The automation team of a plant that moulds flying discs is finding out, by trial, at what height a disc should be handed to a new packing machine. It needs one small 3D-printed scissor lift for the bench. The lift is raised by hand and must hold one disc at whatever height it is left, with no catch to set. The other hand is free to steady the base. The disc is squared up after each change of height, so some drift along the lift's length does no harm.

The trial runs indoors, dry, at 15 to 30 °C, with about 50 strokes a day for eight weeks. The bench plate and the disc nests each have six M3 holes on a 65 mm circle, and the lift must match both. A standard-size hobby servo may be added later. Leave a fixing for one of its ears (two holes 10 mm apart) and an opening through the wall beside it. The drive itself is not part of this job.

The maker is the plant's own prototype workshop. One fitter has one day for finishing and assembly, and no tooling will be bought.

| Need | Target or limit |
|---|---|
| Quantity | 1 a year |
| Payload, centred | 0.1 kg |
| Size when shut | 100 × 85 mm, 55 mm high at most |
| Rise | 95 mm at least |
| Drift along the length | 40 mm at most |
| Deck tilt from play, fully raised | 3° at most |
| Hand force at the deck's middle | 12 N at most |
| Hand leaning on the shut deck | 50 N |
| Centred pull at the top of travel | 30 N |
| Unfixed, fully raised, disc centred | stands |
| Life without retightening | 2,000 strokes |
| Mass | 150 g at most |
| Materials and bought parts | €30 at most |

## Design

**What the hand and the disc ask**

The disc weighs 1 N, so the hand sets the loads: it lifts, leans on the shut deck with 50 N and pulls at the top with 30 N. Holding any height with no catch calls for a brake that is always on but stays under 12 N at the deck.

**Two crosses, because one cannot reach**

In a 100 mm footprint, walls of 4 mm and link ends of 3.5 mm radius leave 85 mm between a link's end pivots. One cross of such links rises 85 mm at most, even upright, and 95 mm is asked. Three crosses would reach it, but need 14 screwed pivots where two need eight.

I take two crosses with pivots 35 mm apart along each link, in trays of 86 × 75 mm. The links swing from 6.1° to 60.6°, so the deck rises 4 × 35 × (sin 60.6° − sin 6.1°) = 107 mm.

**Straight up, or the same links twice**

At each knee an outer link must meet an inner one. To rise straight, the upper stage would need its fixed pivot on the inner links and its sliders on the outer ones, which means a second pair of link designs to print and fit. With the deck's fixed pivot at the opposite end from the base's, the upper stage is the lower one turned over, and one fork and one link serve both. The price is 35 mm of drift, which the brief allows. It also puts the raised deck's middle only 7 mm inside the base's standing edge.

**A brake that feels alike at every height**

Near the bottom the deck rises 139 mm per radian of link angle. Payload, platform and the linkage's share come to about 1.45 N, so the brake must hold 1.45 × 139 = 0.2 N m.

A friction pad on the lower slider is the simple answer, but it has only 7.4 mm of leverage when shut and needs 27 N. At full height its leverage is 61 mm against the deck's 69 mm, so the hand would have to beat 27 × 61 / 69 = 24 N. That is twice the limit.

Friction in the eight pivots gives a steady torque instead. A bare nut on plastic loses its grip with the first wear, so at each pivot two O-rings of 2.8 × 1 mm sit in a pocket of the outer link. The nut is run down until the pocket's rim is met, eased by one flat and locked with thread lock. The pair is then squeezed from 2.0 to 1.5 mm and presses with an estimated 19 N. Two faces rub, at mean radii of about 2.6 and 2.3 mm: 0.3 × 19 × 4.9 = 28 N mm. Each pivot turns through twice the link angle, so the lift is braked by 8 × 2 × 28 = 450 N mm. I expect 0.28 N m to remain after the rubber relaxes and the faces wear, still above 0.2.

**Where the travel ends**

If the slots ended the downward travel, a 50 N hand would press the lower sliders against their ends with 50 × 139 / 7.4 = 940 N. So the rims meet first. The pivots lie 7.4 mm from each rim, and stacked links 7 mm wide still have about 0.4 mm between them when the lift is shut.

At the top, the slider screws' heads meet the ends of their channels. A 30 N pull there becomes 34 N along the slots. On the 30.5 mm lever to the crossing, the inner link sees about 19 MPa at its hole if both heads touch and 38 MPa if only one does. The outer link, weakened by its pocket, sees 23 MPa, and up to 46 MPa if one side bears it all. Solid printed PLA gives roughly 50 MPa along its layers. The heads also push 11 mm to the side of the inner links' middle. If only one touches, that adds 34 × 11 × cos 60.6° = 184 N mm, or about 22 MPa at the inner link's hole, and 38 + 22 = 60 MPa is too much. Before release the channel ends must be trued so that both heads touch at once, which halves this to 30 MPa. A thicker inner link would not do by itself, since the crossing's 10 mm screw has only 0.3 mm to spare beyond its nut.

**Sliders inside a 4 mm wall**

Bought linear guides would use up the €30, so the tracks are printed into the long walls: a 1 mm inner lip, a 2 mm channel and a 1 mm outer lip. An ST3.9 × 13 countersunk tapping screw clamps a turned steel sleeve on a boss of the inner link. The sleeve runs between the inner lips with 0.3 mm of play, and the head rides in the channel. An 8 mm gap at the slot's inner end lets the 7.5 mm head in. At full height the head stands in that gap, so a ramp behind the outer lips leads it back. The lips are greased, since a push on the overhanging end of the deck could otherwise lock the sliders.

**Keeping both sides level**

A hand lifting at one side must drive the other through the cross rod: half of 0.45 + 0.2 N m, or 325 N mm. Glued rod ends could shear, so each rod is printed in one with its two outer links. The bored 6 mm rod then sees about 9 MPa. The fork turns on a 3 mm stainless axle in two drilled 3.1 mm bearings. The axle is pressed into 3 mm seats in the walls, since 0.2 mm of play there, at base and deck, would tilt the raised deck by another 0.7°.

**Printed for one, with a little steel**

At one a year no mould pays. PLA is cheap, stiff and safe at 30 °C. Links and forks are printed lying and solid, so that bending runs along the layers. The trays print floor down and deck down, which leaves the lips that carry the sliders facing up and clean. The opposite lips need supports and are filed flat, with 0.2 mm of extra opening. The base is filled to 60% to keep weight low down, the platform to 15% to spare the brake. Only two axles and four sleeves are turned, from 303 stainless. Screws, nuts and O-rings are stock.

**Room for a later drive**

A block on the floor has two 3 mm holes 10 mm apart, one above the other, behind a 23.5 mm wide notch in the front wall. A standard-size servo is about 40 × 20 × 38 mm, and 55 mm long over its ears. Upright it would keep the lift from shutting fully, so it lies along the floor. Its 38 mm go between the screws of the front and rear crossings, which leave 41 mm, and its far ear ends about 4 mm short of the end wall. With the lift raised, a driver reaches the ear's screws through the notch. A drive would have to give about 0.65 N m at the lower links; how the servo's horn reaches them is left to that drive. There is no cable now. The base also has small pilot holes in its short rims and on the block.

**Putting it together**

1. Screw the base to the bench plate first, if it is to be fixed. The links and rod later cover three of the floor holes at every height.
2. Lower a fork between the base's bosses, press the axle in from the rear until it is flush and dab hot glue in its well.
3. Pass each slider screw with its sleeve through the entry gap and along the track. Hold the link to its point and drive the screw through the slot.
4. Fit the crossings. The front lower screw goes in from inside, with its nut outside.
5. Build the upper half in the upturned platform, then join the halves with the four knee screws.

The crossings and knees can be reached for retightening when the lift is raised. Pliers draw an axle out once the glue is peeled off.

**Check against the brief**

- Quantity: met; nothing needs tooling. Whether finishing and assembly fit into the fitter's one day is to be tested.
- Payload held: to be tested. 0.45 N m new and an estimated 0.28 N m worn, against 0.2. The deck may settle a few millimetres as the rubber unwinds.
- Size when shut: met, 86.4 × 75 × 47.4 mm.
- Rise: met, 107 mm. Drift: met, 35 mm.
- Tilt: met by sum, 2.4° if all the play adds up, and to be tested. Play of 0.3 mm at the slider and 0.1 in the bearing, at base and deck, makes 0.8 mm. The screwed pivots add to it. With 0.3 mm of play in each hole, the two knees would bring 4 × 0.3 = 1.2 mm and the two crossings, whose play counts double at the deck, 2.4 mm; over 34 mm that alone is 6.0°. So the links' 16 pivot holes are drawn at 3.05 mm, print undersize and are each reamed until the hole's own screw just turns; this takes some of the fitter's day. With 0.05 mm of play in each hole they bring 0.2 + 0.4 = 0.6 mm, and 0.8 + 0.6 = 1.4 mm over 34 mm is 2.4°.
- Hand force: to be tested. At full height, (450 + 99) / 69 = 8 N, plus slider friction. This exceeds the lift's weight, so the other hand must hold an unfixed base.
- Leaning hand: the rims carry it past the links; the strength of the deck and of the thin strips between slots and rims is to be tested.
- Pull at the top: missed by sum if only one head touches, 60 MPa against 50. It stays open until the channel ends are trued, and is then to be tested. The front stop is also a weak spot, with only 2.6 mm of wall between slot and notch.
- Standing unfixed: met with the disc centred, by 7 mm. A push towards the overhanging end tips it.
- Life: to be tested.
- Mass: met by estimate, 116 to 128 g depending on the base's fill.
- M3 patterns: met, with 3.4 mm holes in the deck and 4 mm in the floor. Links and rod cover three of the deck's holes from below too, so a nest that is screwed on from there must be fitted before the upper half is built.
- Servo: met. Ear holes and opening are there, and a standard-size servo screwed to them lies along the floor, between the links, where it lets the lift shut fully.
- Cost: not costed. Printed tracks, stock O-rings and one pair of link designs for both stages serve it.

design.py (build123d, millimetres) builds the pieces and their assembly, and ends with product, the parts list, where each made piece names the folder of its shop programs. Its other words: bodies: what moves as one, the first standing still; joins: how the copies of a body hold; joints: a tree, each at 0 in the pose drawn; holds_by: the pair that keeps a setting, or hand, or load; stops: copies that meet at the end of a range; loops: pins that close a linkage; order: each copy with the way it comes from, and how far; show: about six seconds of the product at work; along: threaded on before the wire is fixed; carries: the load of its use; yearly: how many are made in a year; spec: the ratings, loads, sizes and flows of such a product; tools: tool points with their payload.

FILE: design.py
"""Printed two-stage scissor lift, raised by hand and held by the friction of its eight screwed pivots."""
import math

from build123d import *


# Base and platform: two trays of one plan, each modelled floor down
LENGTH = 86
DEPTH = 75
WALL = 4
CORNER_R = 4
BASE_H = 29.4
PLATFORM_H = 18
FLOOR = 4
DECK = 3
BED_CHAMFER = 0.4
LEAD_IN = 0.3
BOLT_CIRCLE = 65
BOLT_COUNT = 6  # in deck and floor
FLOOR_HOLE_D = 4
DECK_HOLE_D = 3.4

# Slider track in both long walls: outer lips, a channel for the screw's head, inner lips for the sleeve
TRACK_DROP = 7.4  # from the rim to the track's middle and the fixed pivot: the rims meet before the links do
TRACK_FROM = -38.5
TRACK_TO = 4.4
CHANNEL_H = 10
LIP_T = 1
OPENING = 6
ENTRY_W = 8
RAMP_T = 0.5  # depth of the lead-in behind the outer lips, where they end at the entry gap
RAMP_L = 1.5
OVERRUN = 0.7  # of the channel at its outer end, so that the head is free when the lift is shut
SUPPORT_ROOM = 0.2  # more opening at the inner lip that is printed on supports and filed flat

# Empty seat for a drive: notch, block and pilot holes of the base
NOTCH_FROM = 7
NOTCH_W = 23.5
NOTCH_SILL = 6
BLOCK_FROM = 15
BLOCK_W = 14.5
BLOCK_T = 6.5
BLOCK_H = 23.4
BLOCK_FRONT = -9  # a servo's case, 27 behind its ears and 11 before them, then lies between the crossings' screws
EAR_PITCH = 10  # the hole spacing in the ear of a standard-size hobby servo
EAR_HOLE_D = 3
EAR_HOLE_X = 18
EAR_HOLE_Z = 14.4  # midway between the two holes: the servo lies along the floor
PAD = 4
PAD_H = 0.6
PILOT_D = 1.6
PILOT_DEPTH = 6
RIM_PITCH = 26.5

# Scissors
PITCH = 35
LINK_W = 7
LINK_T = 3.6
PIVOT_HOLE_D = 3.05  # prints undersize; each is reamed until its own M3 screw just turns
ANGLE = 28  # of the links above the horizontal
PIVOT_X = 35
SIDE_GAP = 3.3  # from the wall to the outer link: room for a nut and its screw's tip
RUNNING_GAP = 0.3

# Cross rod of each fork, with a bead where it meets a link
ROD_D = 6
BEAD_D = 6.8
BEAD_L = 3

# Fixed pivots
AXLE_D = 3
AXLE_CHAMFER = 0.4
AXLE_SEAT_D = 3  # size for size: prints a little tight and grips the axle, which is pressed in
BEARING_D = 3.1  # drilled in each end of a fork, runs on the axle
BEARING_L = 8
RELIEF_D = 3.5  # of the rod's bore between the two bearings
RELIEF_ROOF = 1.9  # above the axis: the relief is a teardrop with a flat top, to print lying
BLIND_SKIN = 1.6  # left in the front wall at the axle's end
BOSS_W = 6
BOSS_LEAD_IN = 0.8  # guides the fork down between the bosses
WELL_D = 7  # round the axle's rear end, for a dab of hot glue and for pliers
WELL_DEPTH = 2.5

# Slider: a steel sleeve, clamped between the screw's head and a boss of the inner link, runs between the inner lips.
# The lips are greased, so that a push on the overhanging end of the deck does not lock the sliders.
SLEEVE_D = 5.9  # 0.3 of play in the track
SLEEVE_BORE = 4.1  # clears the screw's thread
SEAT_D = 5.4  # countersink under the screw's head
SEAT_ANGLE = 82  # of the stock countersink; the head bears at its inner edge, where the sleeve is thickest
CORE_HOLE_D = 3.4  # through boss and link; the screw cuts its thread in it over 10 mm

# Slider screw: DIN 7982 ST3.9 x 13, form F, cross recess H2
ST_D = 3.9
ST_PITCH = 1.3
ST_L = 13
ST_HEAD_D = 7.5
ST_HEAD_H = 2.3
ST_HEAD_ANGLE = 80
ST_TIP_D = 2.9
CROSS_W = 4.6
CROSS_T = 0.9
CROSS_DEPTH = 2.2

# Pivot screw ISO 7380 M3 x 10 and nut ISO 4032 M3
M3 = 3
M3_L = 10
M3_TIP = 0.35
BUTTON_D = 5.7
BUTTON_H = 1.65
BUTTON_RIM = 0.25
BUTTON_TOP_D = 2.5
SOCKET_AF = 2
SOCKET_DEPTH = 1.1
NUT_AF = 5.5
NUT_H = 2.4

# Pivot friction. Two O-rings of NBR, 80 Shore A, lie in a pocket of the outer link and press the links face to face.
# They turn with their link and screw, and rub on nothing. Each nut is run down until the pocket's rim is met, eased by
# one flat and locked: the pair is then squeezed by 0.5 (25%) and presses with 19 N, under 2 MPa on the PLA.
# With a friction of 0.3 the eight pivots brake the lift with 0.45 N m, and with 0.28 N m once the rubber has relaxed
# by a fifth and the faces have worn 0.06; platform and payload ask 0.2 N m at most.
RING_BORE = 2.8  # grips the screw, which carries the rings to their pocket
RING_CORD = 1
RINGS = 2  # on each pivot
POCKET_D = 5.3
POCKET_DEPTH = 1.4
EASE = 0.1  # between the pocket's rim and the head or nut that covers it

PAYLOAD_KG = 0.1  # about one flying disc

# Worked out from the sizes above
INSIDE_X = LENGTH / 2 - WALL
INSIDE_Y = DEPTH / 2 - WALL
OUTER_Y = INSIDE_Y - SIDE_GAP  # outer face of the outer links
BOSS_T = SIDE_GAP - RUNNING_GAP
RUB_Y = OUTER_Y - LINK_T  # where the outer and the inner links lie face to face
INNER_Y = RUB_Y - LINK_T  # inner face of the inner links
CAP_Y = OUTER_Y + EASE  # underside of the heads and the nut that cover the pockets
RING_ROOM = (POCKET_DEPTH + EASE) / RINGS  # height of one squeezed ring
RING_YS = [CAP_Y - (k + 0.5) * RING_ROOM for k in range(RINGS)]
HEAD_Y = DEPTH / 2 - LIP_T - RUNNING_GAP  # face of the slider screws
ST_FLARE = 2 * math.tan(math.radians(ST_HEAD_ANGLE / 2))  # growth of the head's diameter along its axis
ST_RIM = ST_HEAD_H - (ST_HEAD_D - ST_D) / ST_FLARE
SLEEVE_Y = INSIDE_Y - RUNNING_GAP  # end of the inner links' bosses, which the walls guide
SEAT_DEPTH = (SEAT_D - SLEEVE_BORE) / 2 / math.tan(math.radians(SEAT_ANGLE / 2))
SLEEVE_L = HEAD_Y - ST_HEAD_H + (SLEEVE_BORE - ST_D) / ST_FLARE + SEAT_DEPTH - SLEEVE_Y
AXLE_L = DEPTH - BLIND_SKIN - RUNNING_GAP
RUN = PITCH * math.cos(math.radians(ANGLE))
RISE = PITCH * math.sin(math.radians(ANGLE))
TRACK_L = TRACK_TO - TRACK_FROM
ENTRY_X = TRACK_TO - ENTRY_W / 2
SHORTEST_SPAN = PIVOT_X - TRACK_TO + ST_HEAD_D / 2  # the slider screws' heads meet the ends of their channels
ANGLE_LOW = math.degrees(math.asin(2 * TRACK_DROP / (4 * PITCH)))  # the platform lies on the base, rim on rim
ANGLE_HIGH = math.degrees(math.acos(SHORTEST_SPAN / (2 * PITCH)))
PIVOT_Z = BASE_H - TRACK_DROP

# The pivots in the side view, as (x, z)
LOWER_PIVOT = (PIVOT_X, PIVOT_Z)
LOWER_SLIDER = (PIVOT_X - 2 * RUN, PIVOT_Z)
LOWER_CROSSING = (PIVOT_X - RUN, PIVOT_Z + RISE)
LEFT_KNEE = (PIVOT_X - 2 * RUN, PIVOT_Z + 2 * RISE)
RIGHT_KNEE = (PIVOT_X, PIVOT_Z + 2 * RISE)
UPPER_CROSSING = (PIVOT_X - RUN, PIVOT_Z + 3 * RISE)
UPPER_PIVOT = (PIVOT_X - 2 * RUN, PIVOT_Z + 4 * RISE)
UPPER_SLIDER = (PIVOT_X, PIVOT_Z + 4 * RISE)
SLIDERS = (LOWER_SLIDER, UPPER_SLIDER)
FRICTION_PIVOTS = (LOWER_CROSSING, LEFT_KNEE, RIGHT_KNEE, UPPER_CROSSING)
DECK_X = UPPER_PIVOT[0] + PIVOT_X
DECK_Z = UPPER_PIVOT[1] + PLATFORM_H - TRACK_DROP
FRONT, REAR = -1, 1

ON_BED = (Align.CENTER, Align.CENTER, Align.MIN)


def upright(y):
    """The side-view plane at y; its normal points to the front."""
    return Plane.XZ.offset(-y)


def tray(height, floor, hole_d, rim_lip):
    """An open box with a slider track in each long wall and the seats of a fixed axle.

    rim_lip: whether the track has an outer lip on the side of the rim too.
    """
    track_z = height - TRACK_DROP
    with BuildPart() as box:
        with BuildSketch():
            RectangleRounded(LENGTH, DEPTH, CORNER_R)
            with PolarLocations(BOLT_CIRCLE / 2, BOLT_COUNT):
                Circle(hole_d / 2, mode=Mode.SUBTRACT)
        extrude(amount=height)
        chamfer(box.faces().sort_by(Axis.Z)[0].outer_wire().edges(), BED_CHAMFER)
        with BuildSketch(Plane.XY.offset(floor)):
            Rectangle(2 * INSIDE_X, 2 * INSIDE_Y)
        extrude(amount=height, mode=Mode.SUBTRACT)

        for side in (FRONT, REAR):
            outward = (0, side, 0)
            # Opening between the inner lips, which guide the sleeve
            with BuildSketch(upright(side * INSIDE_Y)):
                with Locations((TRACK_FROM, track_z - OPENING / 2)):
                    Rectangle(TRACK_L, OPENING + SUPPORT_ROOM, align=Align.MIN)
            extrude(amount=LIP_T, dir=outward, mode=Mode.SUBTRACT)
            # Channel for the screw's head; its inner end is the stop at full height
            with BuildSketch(upright(side * (INSIDE_Y + LIP_T))):
                with Locations((TRACK_FROM - OVERRUN, track_z - CHANNEL_H / 2)):
                    Rectangle(TRACK_L + OVERRUN, CHANNEL_H, align=Align.MIN)
            extrude(amount=WALL - 2 * LIP_T, dir=outward, mode=Mode.SUBTRACT)
            # Opening between the outer lips, with the gap that lets the head in
            opening = OPENING if rim_lip else (OPENING + CHANNEL_H) / 2
            with BuildSketch(upright(side * (DEPTH / 2 - LIP_T))):
                with Locations((TRACK_FROM, track_z - OPENING / 2)):
                    Rectangle(TRACK_L, opening, align=Align.MIN)
                with Locations((ENTRY_X, track_z)):
                    Rectangle(ENTRY_W, CHANNEL_H)
            extrude(amount=LIP_T, dir=outward, mode=Mode.SUBTRACT)
            # At full height the head stands in that gap; a ramp leads it back behind the outer lips
            lip_end, lip_y = ENTRY_X - ENTRY_W / 2, side * (DEPTH / 2 - LIP_T)
            with BuildSketch(Plane.XY.offset(track_z)):
                Polygon((lip_end, lip_y), (lip_end, lip_y + side * RAMP_T), (lip_end - RAMP_L, lip_y), align=None)
            extrude(amount=CHANNEL_H / 2, both=True, mode=Mode.SUBTRACT)
            # Boss in the corner that spaces the outer link from the wall, sloped below to print
            wall_y, face_y = side * INSIDE_Y, side * (INSIDE_Y - BOSS_T)
            top, foot = track_z + BOSS_W / 2, track_z - BOSS_W / 2
            with BuildSketch(Plane.YZ.offset(INSIDE_X)):
                Polygon((wall_y, top + BOSS_LEAD_IN), (face_y + side * BOSS_LEAD_IN, top + BOSS_LEAD_IN), (face_y, top),
                        (face_y, foot), (wall_y, foot - BOSS_T), align=None)
            extrude(amount=INSIDE_X - PIVOT_X + BOSS_W / 2, dir=(-1, 0, 0))

        # Axle bore, from a well in the rear wall to a blind end in the front one, with lead-ins
        with Locations(Plane((PIVOT_X, DEPTH / 2, track_z), z_dir=(0, 1, 0))):
            CounterBoreHole(AXLE_SEAT_D / 2, WELL_D / 2, WELL_DEPTH, DEPTH - BLIND_SKIN)
        for mouth_y in (DEPTH / 2 - WELL_DEPTH, BOSS_T - INSIDE_Y):
            with Locations(Plane((PIVOT_X, mouth_y, track_z), z_dir=(0, -1, 0))):
                Cone(AXLE_SEAT_D / 2 + LEAD_IN, AXLE_SEAT_D / 2, LEAD_IN, align=ON_BED, mode=Mode.SUBTRACT)
    return box.part


def make_base():
    with BuildPart() as base:
        add(tray(BASE_H, FLOOR, FLOOR_HOLE_D, rim_lip=False))

        # Notch in the front wall
        with BuildSketch(upright(-INSIDE_Y)):
            with Locations((NOTCH_FROM, NOTCH_SILL)):
                Rectangle(NOTCH_W, BASE_H, align=Align.MIN)
        extrude(amount=WALL, mode=Mode.SUBTRACT)

        # Block behind the notch, with two lying holes, one above the other, and a drilled pad at each end
        block_x = BLOCK_FROM + BLOCK_W / 2
        with Locations((block_x, BLOCK_FRONT + BLOCK_T / 2, FLOOR)):
            Box(BLOCK_W, BLOCK_T, BLOCK_H, align=ON_BED)
        with BuildSketch(upright(BLOCK_FRONT)):
            with Locations((EAR_HOLE_X, EAR_HOLE_Z)), GridLocations(0, EAR_PITCH, 1, 2):
                Circle(EAR_HOLE_D / 2)
        extrude(amount=-BLOCK_T, mode=Mode.SUBTRACT)
        with Locations((block_x, BLOCK_FRONT + BLOCK_T - PAD / 2, FLOOR + BLOCK_H)):
            with GridLocations(BLOCK_W - PAD, 0, 2, 1):
                Box(PAD, PAD, PAD_H, align=ON_BED)
                with Locations((0, 0, PAD_H)):
                    Hole(PILOT_D / 2, PILOT_DEPTH)

        # Three pilot holes in each short rim
        with Locations((0, 0, BASE_H)), GridLocations(LENGTH - WALL, RIM_PITCH, 2, 3):
            Hole(PILOT_D / 2, PILOT_DEPTH)
    return base.part


def make_platform():
    with BuildPart() as platform:
        add(tray(PLATFORM_H, DECK, DECK_HOLE_D, rim_lip=True))
    return platform.part


def make_link():
    """An inner link, with the boss that carries its slider out to the wall."""
    with BuildPart() as link:
        with BuildSketch():
            SlotCenterToCenter(2 * PITCH, LINK_W)
            with Locations((0, 0), (PITCH, 0)):
                Circle(PIVOT_HOLE_D / 2, mode=Mode.SUBTRACT)
        extrude(amount=LINK_T)
        chamfer(link.faces().filter_by(Plane.XY).edges(), LEAD_IN)

        # Boss with the core hole for the slider screw
        boss_top = SLEEVE_Y - INNER_Y
        with Locations((-PITCH, 0, LEAD_IN)):
            Cylinder(LINK_W / 2, boss_top - LEAD_IN, align=ON_BED)
        with Locations((-PITCH, 0, boss_top)):
            Hole(CORE_HOLE_D / 2)
        chamfer(link.faces().sort_by(Axis.Z)[-1].edges(), LEAD_IN)
    return link.part


def make_fork():
    """Two outer links and their cross rod, about the fixed pivot's axis; it makes the front and rear scissors rise as one."""
    with BuildPart() as fork:
        # Front link
        with BuildSketch(upright(-RUB_Y)):
            with Locations((-PITCH, 0)):
                SlotCenterToCenter(2 * PITCH, LINK_W)
            with Locations((-PITCH, 0), (-2 * PITCH, 0)):
                Circle(PIVOT_HOLE_D / 2, mode=Mode.SUBTRACT)
        extrude(amount=LINK_T)
        outer_face, inner_face = fork.faces().filter_by(Plane.XZ).sort_by(Axis.Y)
        chamfer(outer_face.outer_wire().edges() + inner_face.edges(), LEAD_IN)

        # Pockets for the O-rings at crossing and knee
        with BuildSketch(upright(-OUTER_Y)):
            with Locations((-PITCH, 0), (-2 * PITCH, 0)):
                Circle(POCKET_D / 2)
        extrude(amount=-POCKET_DEPTH, mode=Mode.SUBTRACT)

        with BuildSketch():
            with BuildLine():
                bead_foot, bead_top = (BEAD_D / 2, -RUB_Y), (ROD_D / 2, BEAD_L - RUB_Y)
                Polyline(bead_top, (ROD_D / 2, 0), (0, 0), (0, -RUB_Y - LEAD_IN), (BEAD_D / 2, -RUB_Y - LEAD_IN), bead_foot)
                TangentArc(bead_foot, bead_top, tangent=(0, 1))
            make_face()
        revolve(axis=Axis.Y)

        # Bore for the axle: a bearing with a lead-in at each end, and a relief
        with BuildSketch():
            bearing_r, bearing_end = BEARING_D / 2, BEARING_L - OUTER_Y
            Polygon((0, 0), (0, -OUTER_Y), (bearing_r + LEAD_IN, -OUTER_Y), (bearing_r, LEAD_IN - OUTER_Y),
                    (bearing_r, bearing_end), (RELIEF_D / 2, bearing_end + LEAD_IN), (RELIEF_D / 2, 0), align=None)
        revolve(axis=Axis.Y, mode=Mode.SUBTRACT)
        with BuildSketch(upright(0)):
            eaves = RELIEF_D / 2 * math.cos(math.radians(45))
            with Locations((0, eaves)):
                Trapezoid(2 * eaves, RELIEF_ROOF - eaves, 45, align=(Align.CENTER, Align.MIN))
        extrude(amount=OUTER_Y - BEARING_L - LEAD_IN, mode=Mode.SUBTRACT)
        mirror(about=Plane.XZ)
    return fork.part


def make_axle():
    with BuildPart() as axle:
        Cylinder(AXLE_D / 2, AXLE_L, align=ON_BED)
        chamfer(axle.edges().filter_by(GeomType.CIRCLE), AXLE_CHAMFER)
    return axle.part


def make_slider_sleeve():
    """The slider's running face; the screw's head seats in it and centres it."""
    with BuildPart() as sleeve:
        Cylinder(SLEEVE_D / 2, SLEEVE_L, align=ON_BED)
        with Locations((0, 0, SLEEVE_L)):
            CounterSinkHole(SLEEVE_BORE / 2, SEAT_D / 2, counter_sink_angle=SEAT_ANGLE)
    return sleeve.part


def make_slider_screw():
    tip = (ST_D - ST_TIP_D) / 2
    with BuildPart() as screw:
        with BuildSketch(Plane.XZ):
            Polygon((0, 0), (0, -ST_L), (ST_TIP_D / 2, -ST_L), (ST_D / 2, tip - ST_L), (ST_D / 2, -ST_HEAD_H),
                    (ST_HEAD_D / 2, -ST_RIM), (ST_HEAD_D / 2, 0), align=None)
        revolve(axis=Axis.Z)
        # Cross recess
        for plane in (Plane.XZ, Plane.YZ):
            with BuildSketch(plane):
                Polygon((-CROSS_W / 2, 0), (-CROSS_T, -CROSS_DEPTH), (CROSS_T, -CROSS_DEPTH), (CROSS_W / 2, 0), align=None)
            extrude(amount=CROSS_T / 2, both=True, mode=Mode.SUBTRACT)
        with Locations((0, 0, -CROSS_DEPTH)):
            Cone(CROSS_T / 2, CROSS_W / 4, CROSS_DEPTH, align=ON_BED, mode=Mode.SUBTRACT)
    return screw.part


def make_pivot_screw():
    rim, top = (BUTTON_D / 2, BUTTON_RIM), (BUTTON_TOP_D / 2, BUTTON_H)
    with BuildPart() as screw:
        with BuildSketch(Plane.XZ):
            with BuildLine():
                Polyline(top, (0, BUTTON_H), (0, -M3_L), (M3 / 2 - M3_TIP, -M3_L), (M3 / 2, M3_TIP - M3_L),
                         (M3 / 2, 0), (BUTTON_D / 2, 0), rim)
                RadiusArc(top, rim, BUTTON_D / 2)
            make_face()
        revolve(axis=Axis.Z)
        with BuildSketch(Plane.XY.offset(BUTTON_H)):
            RegularPolygon(SOCKET_AF / 2, 6, major_radius=False)
        extrude(amount=-SOCKET_DEPTH, mode=Mode.SUBTRACT)
    return screw.part


def make_pivot_nut():
    corner_r = NUT_AF / 2 / math.cos(math.radians(30)) + 0.1
    bevel = (corner_r - NUT_AF / 2 + 0.05) * math.tan(math.radians(30))
    with BuildPart() as nut:
        with BuildSketch(Plane.XZ):
            Polygon((M3 / 2, 0), (NUT_AF / 2 - 0.05, 0), (corner_r, bevel), (corner_r, NUT_H - bevel),
                    (NUT_AF / 2 - 0.05, NUT_H), (M3 / 2, NUT_H), align=None)
        revolve(axis=Axis.Z)
        with BuildSketch():
            RegularPolygon(NUT_AF / 2, 6, major_radius=False)
        extrude(amount=NUT_H, mode=Mode.INTERSECT)
    return nut.part


def make_pivot_o_ring():
    with BuildPart() as ring:
        Torus((RING_BORE + RING_CORD) / 2, RING_CORD / 2)
    return ring.part


def at(pivot, y=0):
    """A pivot of the side view as a point at y."""
    return [pivot[0], y, pivot[1]]


def on(pivot, y, facing, turn=0):
    """The place on a pivot's axis at y, with the piece's z toward FRONT or REAR, turned about that axis."""
    return Pos(*at(pivot, y)) * Rot(0, turn, 0) * Rot(-90 * facing, 0, 0)


if __name__ == "__main__":
    base, platform, fork, link, axle = make_base(), make_platform(), make_fork(), make_link(), make_axle()
    sleeve, slider_screw = make_slider_sleeve(), make_slider_screw()
    screw, nut, ring = make_pivot_screw(), make_pivot_nut(), make_pivot_o_ring()
    assembly = Compound(children=[
        Location((0, 0, 0)) * base,  # Base-1
        Location((DECK_X, 0, DECK_Z), (0, 180, 0)) * platform,  # Platform-1
        Location(at(LOWER_PIVOT), (0, ANGLE, 0)) * fork,  # Fork-1
        Location(at(UPPER_PIVOT), (0, 180 + ANGLE, 0)) * fork,  # Fork-2
        on(LOWER_CROSSING, -INNER_Y, FRONT, -ANGLE) * link,  # Link-1
        on(LOWER_CROSSING, INNER_Y, REAR, -ANGLE) * link,  # Link-2
        on(UPPER_CROSSING, -INNER_Y, FRONT, 180 - ANGLE) * link,  # Link-3
        on(UPPER_CROSSING, INNER_Y, REAR, 180 - ANGLE) * link,  # Link-4
        on(LOWER_PIVOT, DEPTH / 2, FRONT) * axle,  # Axle-1
        on(UPPER_PIVOT, DEPTH / 2, FRONT) * axle,  # Axle-2
        *[on(slider, side * SLEEVE_Y, side) * sleeve for slider in SLIDERS for side in (FRONT, REAR)],  # Slider sleeve
        on(LOWER_SLIDER, -HEAD_Y, FRONT, -30) * slider_screw,  # Slider screw-1
        on(LOWER_SLIDER, HEAD_Y, REAR) * slider_screw,  # Slider screw-2
        on(UPPER_SLIDER, -HEAD_Y, FRONT, 10) * slider_screw,  # Slider screw-3
        on(UPPER_SLIDER, HEAD_Y, REAR) * slider_screw,  # Slider screw-4
        on(LOWER_CROSSING, -INNER_Y, REAR) * screw,  # Pivot screw, thread lock-1
        on(LOWER_CROSSING, CAP_Y, REAR) * screw,  # Pivot screw, thread lock-2
        on(LEFT_KNEE, -CAP_Y, FRONT) * screw,  # Pivot screw, thread lock-3
        on(LEFT_KNEE, CAP_Y, REAR) * screw,  # Pivot screw, thread lock-4
        on(RIGHT_KNEE, -CAP_Y, FRONT) * screw,  # Pivot screw, thread lock-5
        on(RIGHT_KNEE, CAP_Y, REAR) * screw,  # Pivot screw, thread lock-6
        on(UPPER_CROSSING, -CAP_Y, FRONT) * screw,  # Pivot screw, thread lock-7
        on(UPPER_CROSSING, CAP_Y, REAR) * screw,  # Pivot screw, thread lock-8
        on(LOWER_CROSSING, -CAP_Y, FRONT, -10) * nut,  # Pivot nut-1
        on(LOWER_CROSSING, INNER_Y, FRONT, 30) * nut,  # Pivot nut-2
        on(LEFT_KNEE, -INNER_Y, REAR) * nut,  # Pivot nut-3
        on(LEFT_KNEE, INNER_Y, FRONT) * nut,  # Pivot nut-4
        on(RIGHT_KNEE, -INNER_Y, REAR) * nut,  # Pivot nut-5
        on(RIGHT_KNEE, INNER_Y, FRONT, 5) * nut,  # Pivot nut-6
        on(UPPER_CROSSING, -INNER_Y, REAR) * nut,  # Pivot nut-7
        on(UPPER_CROSSING, INNER_Y, FRONT) * nut,  # Pivot nut-8
        *[on(pivot, side * y, side) * ring for pivot in FRICTION_PIVOTS for side in (FRONT, REAR) for y in RING_YS],  # Pivot O-ring
    ])


X, Y, UP, DOWN = [1, 0, 0], [0, 1, 0], [0, 0, 1], [0, 0, -1]
ORANGE = "#f5700f plastic"
PIVOT_SCREW = "Pivot screw, thread lock"
LIFT_RANGE = [round(ANGLE_LOW - ANGLE, 2), round(ANGLE_HIGH - ANGLE, 1)]
TO_ENTRY = ENTRY_X - LOWER_SLIDER[0]


def rings(n):
    """The O-rings of pivot n, from the pocket's mouth inward."""
    return [f"Pivot O-ring-{RINGS * (n - 1) + k + 1}" for k in range(RINGS)]


def pivot_copies(*numbers):
    return [copy for n in numbers for copy in (f"{PIVOT_SCREW}-{n}", f"Pivot nut-{n}", *rings(n))]


def slider_copies(n):
    return [f"Link-{n}", f"Slider sleeve-{n}", f"Slider screw-{n}"]


def put(copy, side, travel):
    """A step of the order: the copy comes along its pivot's axis from FRONT or REAR."""
    return {"put": [copy], "from": [0, side, 0], "travel": travel}


def bolt(n, side):
    """The steps that fit pivot n: the screw takes its O-rings, goes in from outside, and gets its nut."""
    return [{"group": f"pivot {n}", "steps": [{"put": [f"{PIVOT_SCREW}-{n}"]}, *[put(ring, -side, M3_L + 2) for ring in rings(n)]]},
            put(f"@pivot {n}", side, M3_L + 2), put(f"Pivot nut-{n}", -side, NUT_H + 1)]


def slider(n, side, to_entry):
    """The steps that fit slider n: screw and sleeve go in at the entry gap and along the track, which holds them level.
    The link is held to the screw's point from inside, and a driver through the slot draws it up to the sleeve."""
    return [{"group": f"slider {n}", "steps": [{"put": [f"Slider screw-{n}"]}, put(f"Slider sleeve-{n}", -side, ST_L)]},
            {"put": [f"@slider {n}"], "path": [[to_entry, 0, 0], [0, side * (ST_L + 3), 0]]},
            put(f"Link-{n}", -side, ST_L)]


product = {
    "name": "Printed two-stage scissor lift",
    "yearly": 1,  # a single prototype
    "pieces": {
        "Base": {"folder": "base", "material": "PLA", "finish": ORANGE},
        "Platform": {"folder": "platform", "material": "PLA", "finish": ORANGE},
        "Fork": {"folder": "fork", "material": "PLA", "finish": ORANGE},
        "Link": {"folder": "link", "material": "PLA", "finish": ORANGE},
        "Slider sleeve": {"folder": "slider_sleeve", "material": "stainless steel 303", "finish": "stainless steel"},
        "Axle": {"folder": "axle", "material": "stainless steel 303", "finish": "stainless steel"},
        "Slider screw": {"bought": "DIN 7982 ST3.9x13 F countersunk tapping screw, cross recess", "finish": "zinc steel",
                         "material": "steel", "grams": 1.2,
                         "threads": [{"male": True, "d": ST_D, "pitch": -ST_PITCH,
                                      "from": [0, 0, -ST_HEAD_H], "to": [0, 0, -ST_L]}]},
        PIVOT_SCREW: {"bought": "ISO7380 M3x10", "finish": "blackened steel"},
        "Pivot nut": {"bought": "ISO4032 M3", "finish": "blackened steel"},
        "Pivot O-ring": {"bought": f"ORING {RING_BORE}x{RING_CORD} NBR 80 Shore A", "material": "rubber NBR",
                         "finish": "black rubber", "grams": 0.012},
    },
    # The O-rings make each pivot's screw and nut turn with the outer link
    "bodies": {
        "base": ["Base-1", "Axle-1"],
        "lower outer links": ["Fork-1", *pivot_copies(1, 2, 3, 4)],
        "front lower inner link": slider_copies(1),
        "rear lower inner link": slider_copies(2),
        "upper outer links": ["Fork-2", *pivot_copies(5, 6, 7, 8)],
        "front upper inner link": slider_copies(3),
        "rear upper inner link": slider_copies(4),
        "platform": ["Platform-1", "Axle-2"],
    },
    "joins": [
        # Hot glue, which peels off for a repair; it only keeps the axles from sliding out
        ["Axle-1", "Base-1", "glue"], ["Axle-2", "Platform-1", "glue"],
        *[[f"{PIVOT_SCREW}-{n}", f"Pivot nut-{n}", "glue"] for n in range(1, 9)],
    ],
    "joints": [
        {"name": "lift", "type": "hinge", "on": "base", "moves": "lower outer links",
         "at": at(LOWER_PIVOT), "axis": Y, "range": LIFT_RANGE, "holds_by": ["Fork-1", "Link-1"]},
        # These follow through the loops and cannot turn all round: crossings and knees go through twice
        # the lift's range, the platform pivot through the same range the other way
        {"name": "front lower crossing", "type": "hinge", "on": "lower outer links", "moves": "front lower inner link",
         "at": at(LOWER_CROSSING, -RUB_Y), "axis": Y},
        {"name": "rear lower crossing", "type": "hinge", "on": "lower outer links", "moves": "rear lower inner link",
         "at": at(LOWER_CROSSING, RUB_Y), "axis": Y},
        {"name": "front left knee", "type": "hinge", "on": "lower outer links", "moves": "front upper inner link",
         "at": at(LEFT_KNEE, -RUB_Y), "axis": Y},
        {"name": "rear left knee", "type": "hinge", "on": "lower outer links", "moves": "rear upper inner link",
         "at": at(LEFT_KNEE, RUB_Y), "axis": Y},
        {"name": "front right knee", "type": "hinge", "on": "front lower inner link", "moves": "upper outer links",
         "at": at(RIGHT_KNEE, -RUB_Y), "axis": Y},
        {"name": "platform pivot", "type": "hinge", "on": "upper outer links", "moves": "platform",
         "at": at(UPPER_PIVOT), "axis": Y},
    ],
    "loops": [
        {"type": "slot", "between": ["base", "front lower inner link"], "at": at(LOWER_SLIDER, -INSIDE_Y - LIP_T / 2), "axis": Y, "along": X},
        {"type": "slot", "between": ["base", "rear lower inner link"], "at": at(LOWER_SLIDER, INSIDE_Y + LIP_T / 2), "axis": Y, "along": X},
        {"between": ["rear lower inner link", "upper outer links"], "at": at(RIGHT_KNEE, RUB_Y), "axis": Y},
        {"between": ["front upper inner link", "upper outer links"], "at": at(UPPER_CROSSING, -RUB_Y), "axis": Y},
        {"between": ["rear upper inner link", "upper outer links"], "at": at(UPPER_CROSSING, RUB_Y), "axis": Y},
        {"type": "slot", "between": ["platform", "front upper inner link"], "at": at(UPPER_SLIDER, -INSIDE_Y - LIP_T / 2), "axis": Y, "along": X},
        {"type": "slot", "between": ["platform", "rear upper inner link"], "at": at(UPPER_SLIDER, INSIDE_Y + LIP_T / 2), "axis": Y, "along": X},
    ],
    "stops": [
        {"joint": "lift", "at": LIFT_RANGE[0], "between": ["Platform-1", "Base-1"]},
        {"joint": "lift", "at": LIFT_RANGE[1], "between": ["Slider screw-1", "Base-1"]},
    ],
    # No actuator is fitted: the block in the base carries nothing, and there is no supply, board or cable.
    "tools": [{"on": "Platform-1", "at": [DECK_X, 0, DECK_Z], "payload_kg": PAYLOAD_KG}],
    "carries": [{"on": ["Platform-1"], "newtons": 10 * PAYLOAD_KG}],
    "order": [
        {"put": ["Base-1"]},
        {"put": ["Fork-1"], "from": UP, "travel": BASE_H},
        put("Axle-1", REAR, DEPTH + 2),
        *slider(1, FRONT, TO_ENTRY),
        # The front lower crossing has its screw the other way round, and its O-rings under the nut
        put(f"{PIVOT_SCREW}-1", REAR, M3_L + 2), *[put(copy, FRONT, M3_L) for copy in (*reversed(rings(1)), "Pivot nut-1")],
        *slider(2, REAR, TO_ENTRY), *bolt(2, REAR),
        {"group": "upper stage", "steps": [
            {"put": ["Platform-1"]},
            {"put": ["Fork-2"], "from": DOWN, "travel": BASE_H},
            put("Axle-2", REAR, DEPTH + 2),
            *slider(3, FRONT, -TO_ENTRY), *bolt(7, FRONT),
            *slider(4, REAR, -TO_ENTRY), *bolt(8, REAR),
        ]},
        {"put": ["@upper stage"], "from": UP, "travel": BASE_H},
        *bolt(3, FRONT), *bolt(4, REAR), *bolt(5, FRONT), *bolt(6, REAR),
    ],
    "show": [
        {"move": {"lift": LIFT_RANGE[0]}, "seconds": 1},
        {"move": {"lift": LIFT_RANGE[1]}, "seconds": 2.2},
        {"move": {"lift": LIFT_RANGE[0]}, "seconds": 2},
        {"move": {"lift": 0}, "seconds": 0.8},
    ],
    "spec": {"grams": 116, "size": [LENGTH + DECK_X, DEPTH, DECK_Z]},
}
